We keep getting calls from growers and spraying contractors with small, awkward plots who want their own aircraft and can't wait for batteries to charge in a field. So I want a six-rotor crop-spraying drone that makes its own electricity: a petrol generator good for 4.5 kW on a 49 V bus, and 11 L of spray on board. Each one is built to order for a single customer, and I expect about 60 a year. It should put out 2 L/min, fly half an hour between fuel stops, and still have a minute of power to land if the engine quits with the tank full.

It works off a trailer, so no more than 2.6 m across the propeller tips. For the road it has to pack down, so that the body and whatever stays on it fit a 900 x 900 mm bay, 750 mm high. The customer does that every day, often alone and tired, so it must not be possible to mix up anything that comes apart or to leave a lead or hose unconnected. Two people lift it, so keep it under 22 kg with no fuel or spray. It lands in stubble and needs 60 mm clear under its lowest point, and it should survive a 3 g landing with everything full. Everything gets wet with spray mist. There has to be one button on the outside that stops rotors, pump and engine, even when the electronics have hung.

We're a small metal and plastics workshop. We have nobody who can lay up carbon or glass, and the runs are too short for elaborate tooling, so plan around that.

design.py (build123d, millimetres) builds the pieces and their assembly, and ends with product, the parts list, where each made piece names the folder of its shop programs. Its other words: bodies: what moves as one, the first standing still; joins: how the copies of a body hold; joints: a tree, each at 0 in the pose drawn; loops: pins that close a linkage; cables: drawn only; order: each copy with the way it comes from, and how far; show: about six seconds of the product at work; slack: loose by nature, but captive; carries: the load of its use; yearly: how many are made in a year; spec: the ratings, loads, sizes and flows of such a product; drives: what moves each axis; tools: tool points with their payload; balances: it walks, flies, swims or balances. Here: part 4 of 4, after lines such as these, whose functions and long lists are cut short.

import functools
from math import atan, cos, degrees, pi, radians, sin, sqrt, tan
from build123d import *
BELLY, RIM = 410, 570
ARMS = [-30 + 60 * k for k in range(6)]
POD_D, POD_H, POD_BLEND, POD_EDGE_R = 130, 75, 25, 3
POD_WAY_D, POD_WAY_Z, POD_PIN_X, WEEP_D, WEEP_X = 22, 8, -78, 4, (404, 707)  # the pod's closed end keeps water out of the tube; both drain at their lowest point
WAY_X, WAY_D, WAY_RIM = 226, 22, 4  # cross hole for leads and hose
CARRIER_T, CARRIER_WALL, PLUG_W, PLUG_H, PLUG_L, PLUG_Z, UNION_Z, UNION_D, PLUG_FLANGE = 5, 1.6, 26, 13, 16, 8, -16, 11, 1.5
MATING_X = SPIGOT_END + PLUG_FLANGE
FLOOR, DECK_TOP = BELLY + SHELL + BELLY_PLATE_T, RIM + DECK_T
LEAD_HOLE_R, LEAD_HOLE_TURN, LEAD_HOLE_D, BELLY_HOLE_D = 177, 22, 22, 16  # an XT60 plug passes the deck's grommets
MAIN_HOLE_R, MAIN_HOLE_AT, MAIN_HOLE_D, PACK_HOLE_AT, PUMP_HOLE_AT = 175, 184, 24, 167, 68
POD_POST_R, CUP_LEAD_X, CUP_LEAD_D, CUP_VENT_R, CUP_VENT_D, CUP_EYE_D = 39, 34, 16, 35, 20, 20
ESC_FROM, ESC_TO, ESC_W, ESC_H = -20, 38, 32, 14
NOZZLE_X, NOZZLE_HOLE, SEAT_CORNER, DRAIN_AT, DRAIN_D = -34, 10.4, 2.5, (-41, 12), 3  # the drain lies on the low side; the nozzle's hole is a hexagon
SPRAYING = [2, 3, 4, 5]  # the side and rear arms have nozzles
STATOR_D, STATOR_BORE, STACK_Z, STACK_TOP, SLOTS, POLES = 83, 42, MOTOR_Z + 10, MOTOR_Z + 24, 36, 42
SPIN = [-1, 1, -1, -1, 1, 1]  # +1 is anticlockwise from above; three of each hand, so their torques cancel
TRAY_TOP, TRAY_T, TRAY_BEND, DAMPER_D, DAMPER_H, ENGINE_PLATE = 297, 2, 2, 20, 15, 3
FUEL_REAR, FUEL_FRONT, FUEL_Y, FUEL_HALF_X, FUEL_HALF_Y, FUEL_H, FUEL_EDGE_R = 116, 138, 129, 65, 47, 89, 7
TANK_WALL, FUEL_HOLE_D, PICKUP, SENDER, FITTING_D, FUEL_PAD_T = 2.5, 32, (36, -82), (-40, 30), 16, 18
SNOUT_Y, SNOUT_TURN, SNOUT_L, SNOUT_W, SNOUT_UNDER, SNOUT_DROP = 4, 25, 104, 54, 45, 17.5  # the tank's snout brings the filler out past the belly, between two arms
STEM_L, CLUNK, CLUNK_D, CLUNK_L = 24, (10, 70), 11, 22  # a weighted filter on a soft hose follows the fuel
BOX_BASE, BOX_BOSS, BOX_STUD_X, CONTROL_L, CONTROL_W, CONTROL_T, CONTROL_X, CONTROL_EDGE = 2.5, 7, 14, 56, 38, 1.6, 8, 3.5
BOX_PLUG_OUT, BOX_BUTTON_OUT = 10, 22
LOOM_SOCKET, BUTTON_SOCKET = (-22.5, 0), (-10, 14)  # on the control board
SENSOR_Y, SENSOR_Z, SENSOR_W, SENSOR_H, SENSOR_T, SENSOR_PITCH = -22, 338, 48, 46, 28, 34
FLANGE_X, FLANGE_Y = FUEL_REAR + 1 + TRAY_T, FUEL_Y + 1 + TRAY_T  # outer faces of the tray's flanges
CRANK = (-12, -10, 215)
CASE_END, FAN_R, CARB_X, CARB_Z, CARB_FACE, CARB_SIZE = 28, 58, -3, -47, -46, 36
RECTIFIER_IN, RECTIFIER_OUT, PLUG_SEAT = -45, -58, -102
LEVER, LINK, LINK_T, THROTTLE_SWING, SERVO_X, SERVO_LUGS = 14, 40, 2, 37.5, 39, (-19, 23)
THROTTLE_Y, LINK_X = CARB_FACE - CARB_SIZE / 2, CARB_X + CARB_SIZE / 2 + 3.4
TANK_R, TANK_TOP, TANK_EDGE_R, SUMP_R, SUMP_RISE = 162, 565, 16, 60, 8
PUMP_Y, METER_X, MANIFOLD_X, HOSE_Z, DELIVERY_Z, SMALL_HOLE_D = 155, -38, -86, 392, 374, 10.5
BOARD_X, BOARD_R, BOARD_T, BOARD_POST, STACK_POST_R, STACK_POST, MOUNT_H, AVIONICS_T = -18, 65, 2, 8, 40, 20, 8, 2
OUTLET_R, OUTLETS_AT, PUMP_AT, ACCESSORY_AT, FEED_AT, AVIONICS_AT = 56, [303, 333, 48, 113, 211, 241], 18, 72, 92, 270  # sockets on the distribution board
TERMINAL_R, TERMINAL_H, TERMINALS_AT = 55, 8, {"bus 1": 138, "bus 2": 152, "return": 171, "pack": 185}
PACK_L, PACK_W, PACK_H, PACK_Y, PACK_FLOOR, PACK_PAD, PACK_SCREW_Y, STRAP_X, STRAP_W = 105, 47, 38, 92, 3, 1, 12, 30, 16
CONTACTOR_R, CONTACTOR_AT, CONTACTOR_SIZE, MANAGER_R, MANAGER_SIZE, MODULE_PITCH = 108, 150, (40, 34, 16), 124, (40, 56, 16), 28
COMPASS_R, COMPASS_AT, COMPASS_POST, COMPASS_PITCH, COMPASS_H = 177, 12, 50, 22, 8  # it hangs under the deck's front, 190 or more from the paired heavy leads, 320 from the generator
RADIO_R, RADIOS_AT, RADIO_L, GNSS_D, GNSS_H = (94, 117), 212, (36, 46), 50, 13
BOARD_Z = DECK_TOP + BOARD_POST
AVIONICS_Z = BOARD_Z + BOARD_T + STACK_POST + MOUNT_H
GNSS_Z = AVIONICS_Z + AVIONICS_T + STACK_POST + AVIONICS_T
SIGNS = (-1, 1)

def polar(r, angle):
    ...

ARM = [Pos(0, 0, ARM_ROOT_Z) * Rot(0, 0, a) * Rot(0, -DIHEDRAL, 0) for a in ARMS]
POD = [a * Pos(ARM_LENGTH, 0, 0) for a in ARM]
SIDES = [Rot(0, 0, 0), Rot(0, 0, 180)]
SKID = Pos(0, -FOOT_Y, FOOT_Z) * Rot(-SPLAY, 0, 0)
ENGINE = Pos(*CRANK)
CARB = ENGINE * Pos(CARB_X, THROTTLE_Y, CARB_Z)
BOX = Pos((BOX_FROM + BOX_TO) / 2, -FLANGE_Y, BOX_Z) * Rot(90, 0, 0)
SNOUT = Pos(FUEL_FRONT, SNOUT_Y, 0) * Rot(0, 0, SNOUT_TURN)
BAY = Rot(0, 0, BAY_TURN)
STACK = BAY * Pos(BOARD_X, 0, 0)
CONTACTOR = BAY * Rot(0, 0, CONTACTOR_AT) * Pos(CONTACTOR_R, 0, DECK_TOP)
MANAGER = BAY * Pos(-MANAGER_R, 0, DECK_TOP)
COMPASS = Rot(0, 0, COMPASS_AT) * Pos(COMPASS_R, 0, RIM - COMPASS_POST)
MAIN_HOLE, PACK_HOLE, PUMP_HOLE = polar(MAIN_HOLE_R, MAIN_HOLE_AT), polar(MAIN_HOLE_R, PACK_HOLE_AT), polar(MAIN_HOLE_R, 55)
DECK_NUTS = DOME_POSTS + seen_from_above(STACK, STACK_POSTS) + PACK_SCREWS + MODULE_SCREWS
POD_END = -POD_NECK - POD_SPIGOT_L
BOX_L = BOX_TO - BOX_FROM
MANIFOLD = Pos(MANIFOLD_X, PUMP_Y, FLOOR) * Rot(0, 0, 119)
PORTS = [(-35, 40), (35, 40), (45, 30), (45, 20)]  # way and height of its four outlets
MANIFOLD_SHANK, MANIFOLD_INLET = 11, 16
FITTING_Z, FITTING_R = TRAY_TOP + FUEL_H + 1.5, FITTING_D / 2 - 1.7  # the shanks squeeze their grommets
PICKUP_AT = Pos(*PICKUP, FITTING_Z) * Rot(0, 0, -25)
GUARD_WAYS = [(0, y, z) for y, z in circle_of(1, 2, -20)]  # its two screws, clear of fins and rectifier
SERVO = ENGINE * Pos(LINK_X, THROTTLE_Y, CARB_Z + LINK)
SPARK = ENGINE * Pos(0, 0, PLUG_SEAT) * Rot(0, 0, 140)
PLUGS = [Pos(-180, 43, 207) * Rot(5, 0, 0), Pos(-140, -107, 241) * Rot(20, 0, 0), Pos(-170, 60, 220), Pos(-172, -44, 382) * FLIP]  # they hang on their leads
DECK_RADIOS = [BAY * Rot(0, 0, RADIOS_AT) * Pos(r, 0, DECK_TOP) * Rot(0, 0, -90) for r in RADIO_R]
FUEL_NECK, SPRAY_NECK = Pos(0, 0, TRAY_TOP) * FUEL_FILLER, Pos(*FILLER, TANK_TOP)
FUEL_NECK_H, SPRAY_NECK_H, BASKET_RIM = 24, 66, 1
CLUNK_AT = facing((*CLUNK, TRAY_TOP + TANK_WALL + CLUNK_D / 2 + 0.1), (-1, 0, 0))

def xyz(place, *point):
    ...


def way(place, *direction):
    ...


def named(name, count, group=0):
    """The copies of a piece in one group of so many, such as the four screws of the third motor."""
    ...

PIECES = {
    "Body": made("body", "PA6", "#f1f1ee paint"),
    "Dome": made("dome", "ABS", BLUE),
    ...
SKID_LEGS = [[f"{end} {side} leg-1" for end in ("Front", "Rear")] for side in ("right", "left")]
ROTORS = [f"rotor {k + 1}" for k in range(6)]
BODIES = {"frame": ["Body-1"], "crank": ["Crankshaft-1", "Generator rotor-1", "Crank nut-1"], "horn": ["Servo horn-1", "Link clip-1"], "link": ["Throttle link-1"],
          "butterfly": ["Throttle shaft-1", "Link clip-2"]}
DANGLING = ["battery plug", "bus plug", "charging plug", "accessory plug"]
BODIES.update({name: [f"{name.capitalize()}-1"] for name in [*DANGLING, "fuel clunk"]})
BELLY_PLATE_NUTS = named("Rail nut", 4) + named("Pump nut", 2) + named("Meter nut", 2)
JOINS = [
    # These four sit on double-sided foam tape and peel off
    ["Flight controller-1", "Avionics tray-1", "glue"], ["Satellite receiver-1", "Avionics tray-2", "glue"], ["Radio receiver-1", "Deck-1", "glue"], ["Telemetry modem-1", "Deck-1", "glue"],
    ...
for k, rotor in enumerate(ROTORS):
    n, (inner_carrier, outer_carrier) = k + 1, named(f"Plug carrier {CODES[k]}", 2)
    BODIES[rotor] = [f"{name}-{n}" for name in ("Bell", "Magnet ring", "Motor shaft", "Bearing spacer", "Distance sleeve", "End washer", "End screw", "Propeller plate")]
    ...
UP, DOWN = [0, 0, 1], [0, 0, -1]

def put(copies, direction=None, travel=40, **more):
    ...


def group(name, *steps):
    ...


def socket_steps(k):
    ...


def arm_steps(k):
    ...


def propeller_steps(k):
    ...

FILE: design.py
def skid_steps(k):
    n, up = k + 1, way(SIDES[k] * SKID, 0, 0, 1)
    return [group(f"skid {n}", put(f"Runner-{n}"), put(SKID_LEGS[k], up), put(f"Top rail-{n}", UP)), put(f"@skid {n}", DOWN), put(named("Rail screw", 2, k) + named("Corner screw", 2, k), DOWN)]


EAST, WEST, NEAR, FAR = [1, 0, 0], [-1, 0, 0], [0, -1, 0], [0, 1, 0]
CLUNK_WAY = [(CLUNK_AT * Pos(0, 0, -CLUNK_L / 2)).position, *[(Pos(0, 0, TRAY_TOP) * SNOUT * Pos(x, 0, FUEL_H - SNOUT_DROP - 10)).position for x in (-90, SNOUT_L - 10)], (FUEL_NECK * Pos(0, 0, 70)).position]
CLUNK_PATH = [[round(v, 1) for v in b - a] for a, b in zip(CLUNK_WAY, CLUNK_WAY[1:])]  # in through the filler
ORDER = [
    put("Body-1"),
    group("belly plate", put("Belly plate-1"), put(BELLY_PLATE_NUTS, UP)), put("@belly plate", UP, 200),
    put(named("Belly spacer", 16) + named("Hanger spacer", 8), DOWN),
    *[put(f"Bulkhead-{k + 1}", path=[[0, 0, 4], [*polar(-30, a), 0], [0, 0, 200]]) for k, a in enumerate(ARMS)],
    put(named("Belly screw", 8), DOWN),
    *[step for k in range(6) for step in socket_steps(k)],
    put(["Bus grommet-1", *named("Belly grommet", 2)], DOWN), put(["Bus tie-1", "Pack tie-1"], in_place="tied"),
    put("Hose manifold-1", path=[[0, 0, 20], [30, -50, 0], [0, 0, 200]]), put("Manifold nut-1", DOWN),
    put(named("Hanger", 4), DOWN), put(named("Hanger screw", 8), UP),
    put(["Spray pump-1", "Flow meter-1"], DOWN), put(named("Pump screw", 2) + named("Meter screw", 2), DOWN),
    *skid_steps(0), *skid_steps(1), put("Fuel pad-1", DOWN),
    put(named("Tank saddle", 4), UP, 200),
    group("spray tank", put("Spray tank-1"), put("Spray neck-1", UP), put("Tank outlet-1", DOWN)), put("@spray tank", UP, 220),
    group("compass", put("Compass-1"), put(named("Compass post", 2), UP)),
    group("deck", put("Deck-1"), put(named("Deck nut", len(DECK_NUTS)), DOWN), put(named("Lead grommet", 7) + ["Deck grommet-1"], DOWN), put("Tank pad-1", DOWN),
          put("@compass", DOWN), put(named("Compass screw", 2), UP), put(["Contactor-1", "Pack manager-1"], UP), put(named("Module screw", 4), UP),
          put(named("Battery tray", 2), UP), put(named("Battery tray screw", 4), UP), put(named("Pack pad", 2), UP), put(named("Buffer pack", 2), UP), put(named("Battery strap", 4), in_place="wound"),
          put(named("Board post", 4) + named("Dome post", 6), UP), put("Distribution board-1", UP), put(named("Stack post", 4), UP), put(named("Soft mount", 4), UP), put("Avionics tray-1", UP),
          put(["Flight controller-1", "Radio receiver-1", "Telemetry modem-1", *named("Stack post", 4, 1)], UP), put("Avionics tray-2", UP), put([*named("Tray screw", 4), "Satellite receiver-1"], UP)),
    put("@deck", UP, 130), put(named("Deck screw", 12), UP),
    group("box cover", put("Box cover-1"), put(["Box plug-1", "Stop button-1"], WEST), put("Button nut-1", path=[[20, 0, 0], [0, 40, 0]])),
    group("fuel tank", put("Fuel tank-1"), put("Fuel clunk-1", path=CLUNK_PATH), put("Fuel neck-1", way(FUEL_NECK, 0, 0, 1)), put("Fuel cap-1", way(FUEL_NECK, 0, 0, 1)), put(named("Tank grommet", 2), UP),
          put(["Fuel pickup-1", "Level sender-1"], UP, 90)),
    group("tray", put("Tank tray-1"), put(named("Box stud", 2), FAR), put(named("Sensor stud", 2), EAST), put("Box base-1", NEAR), put(named("Box nut", 2), NEAR), put("Control board-1", NEAR),
          put(named("Board screw", 4), NEAR), put("@box cover", NEAR), put("Current sensor-1", WEST), put(named("Sensor nut", 2), WEST), put("@fuel tank", UP, 80),
          put("Tank strap-1", in_place="wound")),
    put("@tray", DOWN, 140), put(named("Damper post", 4), DOWN), put(named("Damper", 4), DOWN),
    put("Rear brace-1", WEST), put("Front brace-1", EAST, 60),
    *[put(named(name, 4, k), way(SIDES[k] * SKID, 0, -1, 0)) for k in (0, 1) for name in ("Crush sleeve", "Brace screw")],
    group("filter", put(["Air filter-1", "Filter neck-1", "Filter cap-1"]), put("Filter clamp-1", FAR)),
    group("generator", put(["Engine-1", "Crankshaft-1", "Decompression button-1"]), put("Generator stator-1", EAST, 60), put(named("Stator screw", 4), EAST), put("Generator rotor-1", EAST), put("Crank nut-1", EAST),
          put("Generator guard-1", EAST, 60), *[put(copy, way(ENGINE, *direction)) for copy, direction in zip(named("Guard screw", 2), GUARD_WAYS)], put("Muffler-1", FAR), put(named("Muffler screw", 2), FAR, 60),
          put("Spark plug-1", DOWN), put("Plug cap-1", DOWN), put("Engine plate-1", UP), put(named("Engine screw", 4), UP), put("Rectifier-1", NEAR), put(named("Rectifier screw", 2), UP),
          put("Carburettor gasket-1", NEAR), put("Insulator-1", NEAR), put("Carburettor gasket-2", NEAR),
          put(["Carburettor-1", "Throttle shaft-1"], NEAR), put("Throttle link-1", EAST, 10), put(["Throttle servo-1", "Servo horn-1"], EAST, 60), put(named("Servo screw", 2), NEAR),
          put(named("Link clip", 2), UP, 6), put("Intake stack-1", NEAR), put(named("Intake screw", 2), NEAR, 60), put("@filter", NEAR)),
    put("@generator", DOWN, 40), put(named("Damper ring", 4), DOWN), put(named("Damper washer", 4), DOWN), put(named("Damper screw", 4), DOWN),
    put([BODIES[plug][0] for plug in DANGLING], DOWN),
    *[step for k in range(6) for step in arm_steps(k)],
    put("Dome gasket-1", UP, 80), put("Dome-1", UP, 80), put(named("Strike disc", 6), UP), put(named("Dome screw", 6), UP), put("Hatch seal-1", UP),
    group("hatch", put("Hatch-1"), put(named("Hatch magnet", 6), DOWN), put("Filler grommet-1", UP)), put("@hatch", UP), put("Filler basket-1", UP, 100), put("Spray cap-1", UP),
    *[step for k in range(6) for step in propeller_steps(k)],
]


# Wiring
#   49 V bus: 83 A in a hover at 33 kg, 210 A for seconds at full thrust. It has two sources, each behind its own fuse, which meet on the current sensor's stud:
#     generator (5.2 kW at the shaft, 92 A after the rectifier) - 125 A fuse - current sensor, in 8 AWG;
#       The manager lets the packs discharge freely, charges them with 4 A at most, and watches cells and thermistors. Each pack's two leads run twisted to it.
#   Rotor bus: stud - 6 AWG - contactor - two 8 AWG links - distribution board - a 40 A fuse for each of the outlets J1 to J6.
#     Each rotor motor: 80 A speed controller in its pod, twisted 14 AWG pair, signal pair from the flight controller.
#     It draws 14 A from the bus in hover and is limited to 35 A; its phases carry 47 A at the peak torque.
#   12 V, 4.5 A, from the rotor bus by fuse F1 and converter U1: the spray pump (2.5 A), switched by Q1 from the flight controller; the accessory plug.
#   5 V, 3 A, from ahead of the contactor by fuse F2 and converter U2: flight controller, and from it the satellite receiver, compass, radio receiver, modem and flow meter;
#     the control board, through the loom.
#   Control board: throttle servo, level sender, current sensor, bus voltage and speed from the rectifier, the ignition's 5 V run input.
#   The stop button lies in the 5 V line to the contactor and to the ignition's run input: it cuts rotors, pump and engine without any processor. There are no brakes or encoders.
#   The distribution board's small sockets all differ: pump JST XH 2-way, accessory XH 3-way, avionics XH 4-way, 49 V feed from ahead of the contactor JST VH 2-way.

RED, DARK, HOSE = "#d8342a rubber", "black rubber", "#d5dde0 rubber"


def cable(d, finish, points, start=None, end=None, aside=0, lift=0, plug="frame"):
    """A cable along the points, beside or above their line; start and end are its ways at the two ends; a plug may hang at its start."""
    points = [Vector(*p) for p in points]
    runs = [(b - a).normalized() for a, b in zip(points, points[1:])]
    ways = [Vector(*start or runs[0]), *(a + b for a, b in zip(runs, runs[1:])), Vector(*end or runs[-1])]
    ways = [w.normalized() for w in ways]
    across = next((Vector(-w.Y, w.X) for w in ways if abs(w.Z) < 0.9), Vector(0, 1))
    through = []
    for p, w in zip(points, ways):
        across = (across - w * across.dot(w)).normalized()
        through.append(["frame" if through else plug, [round(v, 1) for v in p + across * aside + w.cross(across) * lift], [round(v, 3) for v in w]])
    return {"d": d, "finish": finish, "through": through}


def pair(d, points, start=None, end=None, **more):
    return [cable(d, finish, points, start, end, s * (d + 0.2) / 2, **more) for finish, s in zip((RED, DARK), SIGNS)]


def at(r, angle, z):
    return [*polar(r, angle), z]


def along(place, *points):
    return [xyz(place, *p) for p in points]


def bay(*points):
    return along(BAY, *points)


def on_board(r, angle, z):
    return xyz(STACK, *polar(r, angle), z)


def in_controller(angle):
    """The flight controller's side that looks this way."""
    return on_board(min(34 / max(abs(cos(radians(angle))), 0.01), 22 / max(abs(sin(radians(angle))), 0.01)), angle, CONTROLLER_Z)


BOARD_TOP, CONTROLLER_Z, HOSE_RUN_R = BOARD_Z + BOARD_T, AVIONICS_Z + AVIONICS_T + 6, [206, 206, 208, 217]
LUG_Z, PACK_Z = BOARD_TOP + TERMINAL_H, DECK_TOP + PACK_FLOOR + 24
# The arm leads' ways over the deck, round the packs and the filler
DECK_WAYS = [[(36, -53, 603), (62, -64, 601), (72, -100, 597), (69, -140, 590)], [(52, -37, 603), (84, -52, 598), (124, -46, 595), (158, -32, 590)],
             [(40, 52, 603), (64, 64, 601), (82, 96, 596), (99, 125, 590)], [(-54, 57, 605), (-66, 80, 606), (-68, 116, 599), (-67, 146, 591)],
             [(-82, -22, 605), (-106, -2, 604), (-136, 15, 599), (-159, 22, 591)], [(-58, -58, 604), (-74, -78, 602), (-88, -104, 597), (-99, -125, 590)]]


def arm_cables(k):
    arm, pod, outlet, hole = ARM[k], POD[k], OUTLETS_AT[k], (ARMS[k] + LEAD_HOLE_TURN) % 360
    out, down, esc_top, deck = way(arm, 1, 0, 0), way(arm, 0, 0, -1), ESC_H - POD_H / 2, bay(*DECK_WAYS[k])
    drop = [at(LEAD_HOLE_R, hole, z) for z in (DECK_TOP, RIM - 8)]
    inside = along(arm, (196, 68, 38), (WAY_X - 4, 52, 6), (WAY_X, 31, 3), (WAY_X + 26, 3, PLUG_Z), (MATING_X - PLUG_L, 0, PLUG_Z))
    beyond = along(arm, (MATING_X + PLUG_L, 0, PLUG_Z), (560, 0, 10)) + along(pod, (POD_END - 10, 0, POD_WAY_Z + 3), (POD_END + 10, 0, POD_WAY_Z + 3), (-58, 8, 11), (-32, 12, 6), (ESC_FROM + 8, 8, esc_top))
    phases = along(pod, (ESC_TO - 8, 0, esc_top), (CUP_LEAD_X, 0, 10), (CUP_LEAD_X, 0, STACK_Z - 3))
    return [*pair(3.4, [on_board(OUTLET_R, outlet, BOARD_TOP), on_board(OUTLET_R + 1, outlet, 592), *deck, *drop, *inside], UP, out),
            cable(2.2, "grey rubber", [in_controller(outlet), on_board(OUTLET_R - 4, outlet, CONTROLLER_Z - 4), *deck, *drop, *inside], None, out, lift=3),
            *pair(3.4, beyond, out, down), cable(2.2, "grey rubber", beyond, out, down, lift=3),
            *[cable(2.8, DARK, phases, way(arm, 0, 0, 1), way(arm, 0, 0, 1), 3 * s) for s in (-1, 0, 1)]]


def spray_hoses(n, k):
    arm, (port_way, port_z), side = ARM[k], PORTS[n], 1 if ARMS[k] < 120 else -1
    ring_main = [at(HOSE_RUN_R[n], angle, 440 + 2 * n) for angle in range(140, ARMS[k] - 20, 14)]
    port = along(MANIFOLD, (*polar(14, port_way), port_z), (*polar(24, port_way), port_z + 1))
    entry = along(arm, (WAY_X - 6, side * 58, -18), (WAY_X, side * 31, -5), (WAY_X + 28, side * 4, UNION_Z), (MATING_X - 18, 0, UNION_Z))
    beyond = along(arm, (MATING_X + 18, 0, UNION_Z), (560, 0, -12)) + along(POD[k], (POD_END - 10, 0, POD_WAY_Z - 4.5), (POD_END + 10, 0, POD_WAY_Z - 4.5), (NOZZLE_X - 23, 0, 7), (NOZZLE_X - 7, 0, 1), (NOZZLE_X, 0, 22 - POD_H / 2))
    return [cable(6, HOSE, port + ring_main + entry, None, way(arm, 1, 0, 0)), cable(6, HOSE, beyond, way(arm, 1, 0, 0), way(arm, 0, 0, -1))]


def lug(name):
    return on_board(TERMINAL_R, TERMINALS_AT[name], LUG_Z)


def pack_leads(side):
    """A pack's twisted pair and its balance and thermistor lead."""
    points = bay((-PACK_L / 2, side * PACK_Y, PACK_Z), (-70, side * (PACK_Y - 3), PACK_Z + 1), (-92, side * 66, 602), (-112, side * 40, 602), (-MANAGER_R, side * 18, DECK_TOP + MANAGER_SIZE[2]))
    return [*pair(5.5, points, way(BAY, -1, 0, 0), DOWN), cable(3, "grey rubber", points, way(BAY, -1, 0, 0), DOWN, lift=4.5)]


def over_deck(x, y):
    return [[x, y, RIM - 10], [x, y, RIM], [x + 7, y, 586], [x + 23, y, 593]]


def riser(dx, dy):
    """Up through the two large grommets and over the deck."""
    x, y = MAIN_HOLE[0] + dx, MAIN_HOLE[1] + dy
    return [[x, y, BELLY - 8], [x, y, BELLY + 14], [x - 2, y, 490], *over_deck(x, y)]


def pack_riser(dx, dy):
    """Up through the small grommet in the belly, and over to the deck's large one."""
    x, y, u, v = PACK_HOLE[0], PACK_HOLE[1] + dy, MAIN_HOLE[0] + dx, MAIN_HOLE[1] + 6
    return [[x, y, BELLY - 8], [x, y, BELLY + 14], [x - 6, 24 + dy, 490], *over_deck(u, v)]


RECTIFIER_END, SENSOR_MID = xyz(ENGINE, -26, RECTIFIER_OUT + 6.5, 0)[:2], -FLANGE_X - SENSOR_T / 2
BOX_PLUG = xyz(BOX, -BOX_L / 2 - 7, 0, BOX_PLUG_OUT)
LOOM = [BOX_PLUG, [-92, -136, 322], [-128, -104, 282], [-168, -50, 256], [-186, 6, 256], [-184, 8, 300], [-181, -10, 370]]
PUMP_END = [84, PUMP_Y, BELLY - 24]
PUMP_RISER = [[*PUMP_HOLE, BELLY - 4], [*PUMP_HOLE, BELLY + 14], at(LEAD_HOLE_R, 62, 490), at(LEAD_HOLE_R, PUMP_HOLE_AT, RIM - 8), at(LEAD_HOLE_R, PUMP_HOLE_AT, DECK_TOP + 2), *bay((160, 32, 588), (126, 46, 590), (86, 50, 592))]
CONTROL_TOP = BOX_BASE + BOX_BOSS + CONTROL_T

CABLES = [
    *[c for k in range(6) for c in arm_cables(k)],
    # Generator, bus and packs
    *[cable(4.5, DARK, along(ENGINE, (CASE_END, -39, z), (8, RECTIFIER_IN, z)), WEST, [-1, -0.7, 0]) for z in (-5, 0, 5)],
    cable(6, RED, [[*RECTIFIER_END, 268], [-80, -56, 266], [-120, -26, 277], [SENSOR_MID, 8, 284], [SENSOR_MID, 26, 294], [SENSOR_MID, 29, 312], [SENSOR_MID, 18, 327], [SENSOR_MID, SENSOR_Y + SENSOR_W / 2, SENSOR_Z - 8]], WEST, NEAR),
    cable(8, RED, [[SENSOR_MID, SENSOR_Y + SENSOR_W / 2, SENSOR_Z + 12], [-140, 18, 353], [-158, 20, 366], [-170, 2, 383], *riser(5.5, 0), *bay((-80, 100, 586)), xyz(CONTACTOR, 6, -CONTACTOR_SIZE[1] / 2, 10)],
          FAR, way(CONTACTOR, 0, 1, 0)),
    *[cable(6, RED, [xyz(CONTACTOR, -CONTACTOR_SIZE[0] / 2, y, 12), lug(name)]) for name, y in (("bus 1", -8), ("bus 2", 8))],
    cable(2, RED, [xyz(CONTACTOR, -8, -CONTACTOR_SIZE[1] / 2, 12), *bay((-62, 68, 590), (-42, 60, 598)), on_board(OUTLET_R, FEED_AT, BOARD_TOP)], way(CONTACTOR, 0, -1, 0), DOWN),
    cable(6, DARK, [[*RECTIFIER_END, 259], [-84, -62, 256], [-150, -20, 275], [-176, -14, 340], *riser(0, -6), *bay((-88, 96, 594), (-92, 60, 595), (-86, 28, 594)), lug("return")], WEST),
    cable(5.5, RED, [xyz(PLUGS[1], 0, 0, 0), [-138, -116, 290], [SENSOR_MID - 2, -84, 338], [SENSOR_MID, SENSOR_Y - SENSOR_W / 2, SENSOR_Z + 8]], way(PLUGS[1], 0, 0, 1), FAR, plug="bus plug"),
    cable(5.5, RED, [xyz(PLUGS[0], 0, 0, 0), [-176, 40, 290], *pack_riser(3, -3), *bay((-112, 100, 594), (-132, 72, 591), (-131, 48, 585)), xyz(MANAGER, -6, MANAGER_SIZE[1] / 2, 10)],
          way(PLUGS[0], 0, 0, 1), way(BAY, 0, -1, 0), plug="battery plug"),
    cable(4, DARK, [xyz(PLUGS[2], 0, 0, 0), [-175, 56, 320], *pack_riser(-3, 3), *bay((-97, 96, 596), (-98, 56, 596), (-90, 20, 595)), lug("pack")], UP, plug="charging plug"),
    *pack_leads(1), *pack_leads(-1),
    cable(5.5, DARK, [xyz(MANAGER, MANAGER_SIZE[0] / 2, -7, 12), lug("pack")]),
    cable(2, "grey rubber", [xyz(MANAGER, MANAGER_SIZE[0] / 2, -20, 12), *bay((-88, -19, 596), (-70, -14, CONTROLLER_Z - 2)), in_controller(198)], way(BAY, 1, 0, 0)),
    # Engine control
    cable(5, DARK, [*LOOM, *riser(-6, 0), *bay((-82, 90, 604), (-70, 50, 612), (-60, 26, CONTROLLER_Z)), in_controller(150)], WEST),
    cable(2.5, DARK, [*LOOM, *riser(-5, -4.5), *bay((-88, 98, 603), (-96, 78, 603)), xyz(CONTACTOR, 6, -9, CONTACTOR_SIZE[2])], WEST, DOWN),  # the stop line, in the loom's sleeve as far as the belly
    cable(3, DARK, [BOX_PLUG, [-76, -134, 322], [-70, -112, 280], [-56, -72, 254], [*RECTIFIER_END, 250]], WEST, EAST, lift=4),
    cable(2, DARK, [BOX_PLUG, [-72, -136, 318], [-48, -118, 280], [10, -84, 256], xyz(SERVO, SERVO_X - LINK_X - 8, 0, 26)], WEST, DOWN, lift=-4),
    cable(2, DARK, [BOX_PLUG, [-73, -134, 350], [-72, -104, 378], [-66, -60, 392], [-52, 0, 393], [SENDER[0], SENDER[1] - 11, FITTING_Z + 4]], WEST, FAR, lift=-8),
    cable(2, DARK, [BOX_PLUG, [-90, -138, 329], [-120, -100, 324], [SENSOR_MID + 5, SENSOR_Y - SENSOR_W / 2, SENSOR_Z - 14]], WEST, FAR, aside=2),
    cable(2, DARK, [BOX_PLUG, [-80, -133, 320], [-76, -106, 272], xyz(ENGINE, -55, *polar(FAN_R, 150))], WEST, [0, *polar(-1, 150)], lift=7),
    # In the box the leads have a loop, so that the cover comes off
    cable(3, DARK, along(BOX, (8 - BOX_L / 2, 0, BOX_PLUG_OUT + 1), (-22, -3, 14), (-10, -13, 23), (6, -17, 28), (15, -12, 29), (16, -1, 29), (7, 5, 29), (-5, 2, 28), (-13, 0, 21), (CONTROL_X + LOOM_SOCKET[0], LOOM_SOCKET[1], CONTROL_TOP + 1)), EAST, FAR),

    *pair(1.3, along(BOX, (14 - BOX_L / 2, 0, BOX_BUTTON_OUT), (-12, 5, 23), (12, 4, 24), (20, 11, 24), (13, 17, 24), (2, 15, 21), (CONTROL_X + BUTTON_SOCKET[0], BUTTON_SOCKET[1], CONTROL_TOP)), EAST, FAR),
    cable(4.5, DARK, [xyz(SPARK, 20, 0, -31), [-45, 17, 88], [-55, 21, 103], xyz(ENGINE, -46, 30, -91.5)], way(SPARK, 1, 0, 0), UP),
    *pair(1.8, [xyz(PLUGS[3], 0, 0, 0), [-174, -32, 396], *riser(-1, 0), *bay((-72, 92, 596), (-58, 62, 604), (-20, 56, 604)), on_board(OUTLET_R, ACCESSORY_AT, BOARD_TOP)], UP, DOWN, plug="accessory plug"),
    # Avionics
    cable(3, DARK, [on_board(OUTLET_R, AVIONICS_AT, BOARD_TOP), *along(STACK, (4, -56, 606), (12, -42, CONTROLLER_Z + 2), (12, -22, CONTROLLER_Z))], UP, way(BAY, 0, 1, 0)),
    cable(3, DARK, [on_board(GNSS_D / 2, 225, GNSS_Z + 5), on_board(46, 220, GNSS_Z + 2), on_board(53, 210, CONTROLLER_Z + 8), in_controller(205)], way(BAY, *polar(1, 225), 0), way(BAY, 1, 0, 0)),
    *[cable(2, DARK, [xyz(radio, 0, -4, height), xyz(radio, 0, -10, 28), on_board(60, angle, CONTROLLER_Z - 2), in_controller(angle)], UP) for radio, height, angle in zip(DECK_RADIOS, (10, 12), (218, 226))],
    cable(2, "grey rubber", [xyz(COMPASS, 0, -COMPASS_PITCH / 2 - 4, -4), at(LEAD_HOLE_R, 0, 524), *[at(LEAD_HOLE_R + 5, ARMS[0] + LEAD_HOLE_TURN + 1, z) for z in (RIM - 12, DECK_TOP + 4)],
                             *bay(*[(x + 4, y, z + 3) for x, y, z in DECK_WAYS[0][::-1]]), in_controller(312)], way(COMPASS, 0, -1, 0)),
    *pair(2, [PUMP_END, [96, PUMP_Y - 4, BELLY - 20], *PUMP_RISER, *bay((52, 34, 598)), on_board(OUTLET_R, PUMP_AT, BOARD_TOP)], EAST, DOWN),
    cable(2, "grey rubber", [[METER_X, PUMP_Y - 11, BELLY - 6], [-10, 131, BELLY - 5], [70, 130, BELLY - 6], [92, 136, BELLY - 11], *PUMP_RISER, *bay((46, 34, 605), (28, 22, CONTROLLER_Z - 1)), in_controller(27)], lift=2),
    # Fuel: blue feeds the carburettor, yellow takes the overflow
    cable(4.5, "#2a6f86 rubber", [xyz(PICKUP_AT, 14, -3, 5), [64, -106, 391], [72, -118, 360], [68, -116, 296], [44, -108, 245], [4, -88, 212], xyz(CARB, 0, -6, CARB_SIZE / 2 + 6)], way(PICKUP_AT, 1, 0, 0), DOWN),
    cable(4.5, "#c3c227 rubber", [xyz(PICKUP_AT, 14, 3, 5), [68, -102, 391], [78, -114, 364], [74, -110, 292], [60, -104, 229], [46, -96, 180], [34, -78, 152], xyz(CARB, 13, -6, -CARB_SIZE / 2 - 3)], way(PICKUP_AT, 1, 0, 0), WEST),
    cable(4.5, "#c3c227 rubber", [xyz(CLUNK_AT, 0, 0, 0), [-22, 52, 306], [-16, 6, 307], [20, -42, 312], [34, -74, 332], xyz(PICKUP_AT, 0, 0, -STEM_L)], WEST, UP, plug="fuel clunk"),
    # Spray liquid
    cable(8, HOSE, [[0, 13, HOSE_Z], [12, 100, HOSE_Z], [12, PUMP_Y - 24, HOSE_Z]], FAR, FAR),
    cable(8, HOSE, [[-6, PUMP_Y, DELIVERY_Z], [METER_X + 19, PUMP_Y, DELIVERY_Z]]),
    cable(8, HOSE, [[METER_X - 19, PUMP_Y, DELIVERY_Z], xyz(MANIFOLD, 0, 0, -MANIFOLD_INLET)], WEST, UP),
    *[c for n, k in enumerate(SPRAYING) for c in spray_hoses(n, k)],
]

LINK_TOP, LINK_FOOT = xyz(SERVO, LINK_T / 2, -LEVER, 0), xyz(SERVO, LINK_T / 2, -LEVER, -LINK)
IDLE, FULL = THROTTLE_SWING, -THROTTLE_SWING

product = {
    "name": "Hybrid six-rotor spraying drone",
    "yearly": 60,
    "pieces": PIECES,
    "bodies": BODIES,
    "joins": JOINS,
    "joints": [
        *[{"name": rotor, "type": "hinge", "on": "frame", "moves": rotor, "at": xyz(p, 0, 0, STACK_TOP), "axis": way(p, 0, 0, 1)} for rotor, p in zip(ROTORS, POD)],
        {"name": "crank", "type": "hinge", "on": "frame", "moves": "crank", "at": list(CRANK), "axis": EAST},
        {"name": "throttle", "type": "hinge", "on": "frame", "moves": "horn", "at": xyz(SERVO, 8, 0, 0), "axis": EAST, "range": [FULL, IDLE]},
        {"name": "link", "type": "hinge", "on": "horn", "moves": "link", "at": LINK_TOP, "axis": EAST},
        {"name": "butterfly", "type": "hinge", "on": "frame", "moves": "butterfly", "at": xyz(CARB, 0, 0, 0), "axis": EAST},
        *[{"name": plug, "type": "ball", "on": "frame", "moves": plug, "at": xyz(p, 0, 0, 0), "axis": way(p, 0, 0, 1), "slack": True} for plug, p in zip(DANGLING, PLUGS)],  # they hang on their leads
        {"name": "fuel clunk", "type": "ball", "on": "frame", "moves": "fuel clunk", "at": xyz(CLUNK_AT, 0, 0, 0), "axis": WEST, "slack": True},  # it lies at the end of its hose
    ],
    "loops": [{"between": ["link", "butterfly"], "at": LINK_FOOT, "axis": EAST}],
    "drives": [
        *[{"joint": rotor, "by": [f"Motor stator-{k + 1}", f"Magnet ring-{k + 1}"], "rated": 2.2, "peak": 4.5, "speed": 25000} for k, rotor in enumerate(ROTORS)],
        {"joint": "crank", "by": ["Generator stator-1", "Generator rotor-1"], "rated": 4.9, "peak": 7, "speed": 60000},  # the generator only starts it; then the piston drives
        {"joint": "throttle", "by": ["Throttle servo-1", "Servo horn-1"], "rated": 0.4, "peak": 0.7, "speed": 600},
    ],
    "tools": [{"on": "Spray tank-1", "at": [0, 0, (FLOOR + TANK_TOP) / 2], "payload_kg": 11}],
    "balances": True,
    "cables": CABLES,
    "order": ORDER,
    "show": [
        {"move": {"crank": 720, "throttle": IDLE}, "seconds": 0.8},
        {"move": {"crank": 2160, "throttle": 0, **{rotor: 360 * s for rotor, s in zip(ROTORS, SPIN)}}, "seconds": 1.2},
        {"move": {"crank": 5760, "throttle": FULL, **{rotor: 1800 * s for rotor, s in zip(ROTORS, SPIN)}}, "seconds": 2, "steady": True},
        {"move": {"crank": 7920, **{rotor: 2520 * s + 180 for rotor, s in zip(ROTORS, SPIN)}}, "seconds": 1, "steady": True},
        {"move": {"crank": 9000, "throttle": 0, **{rotor: 3060 * s + 180 for rotor, s in zip(ROTORS, SPIN)}}, "seconds": 1.2},
    ],
    "carries": [{"on": ["Spray tank-1"], "newtons": 108}],
    "spec": {"grams": 17000, "volts": 49, "watts": 4500,
             "flows": [{"of": "water", "bar": 0.02, "in": xyz(SPRAY_NECK, 0, 0, SPRAY_NECK_H - 4), "out": [0, 11, HOSE_Z], "bore": 1},
                       {"of": "petrol", "bar": 0.01, "in": xyz(FUEL_NECK, 0, 0, FUEL_NECK_H - 4), "out": xyz(PICKUP_AT, 12, -3, 5), "bore": 2}],
             "loads": [{"on": f"Motor base-{k + 1}", "newtons": 100, "way": way(POD[k], 0, 0, 1), "at": xyz(POD[k], 0, 0, STACK_Z)} for k in (0, 3)]},
}
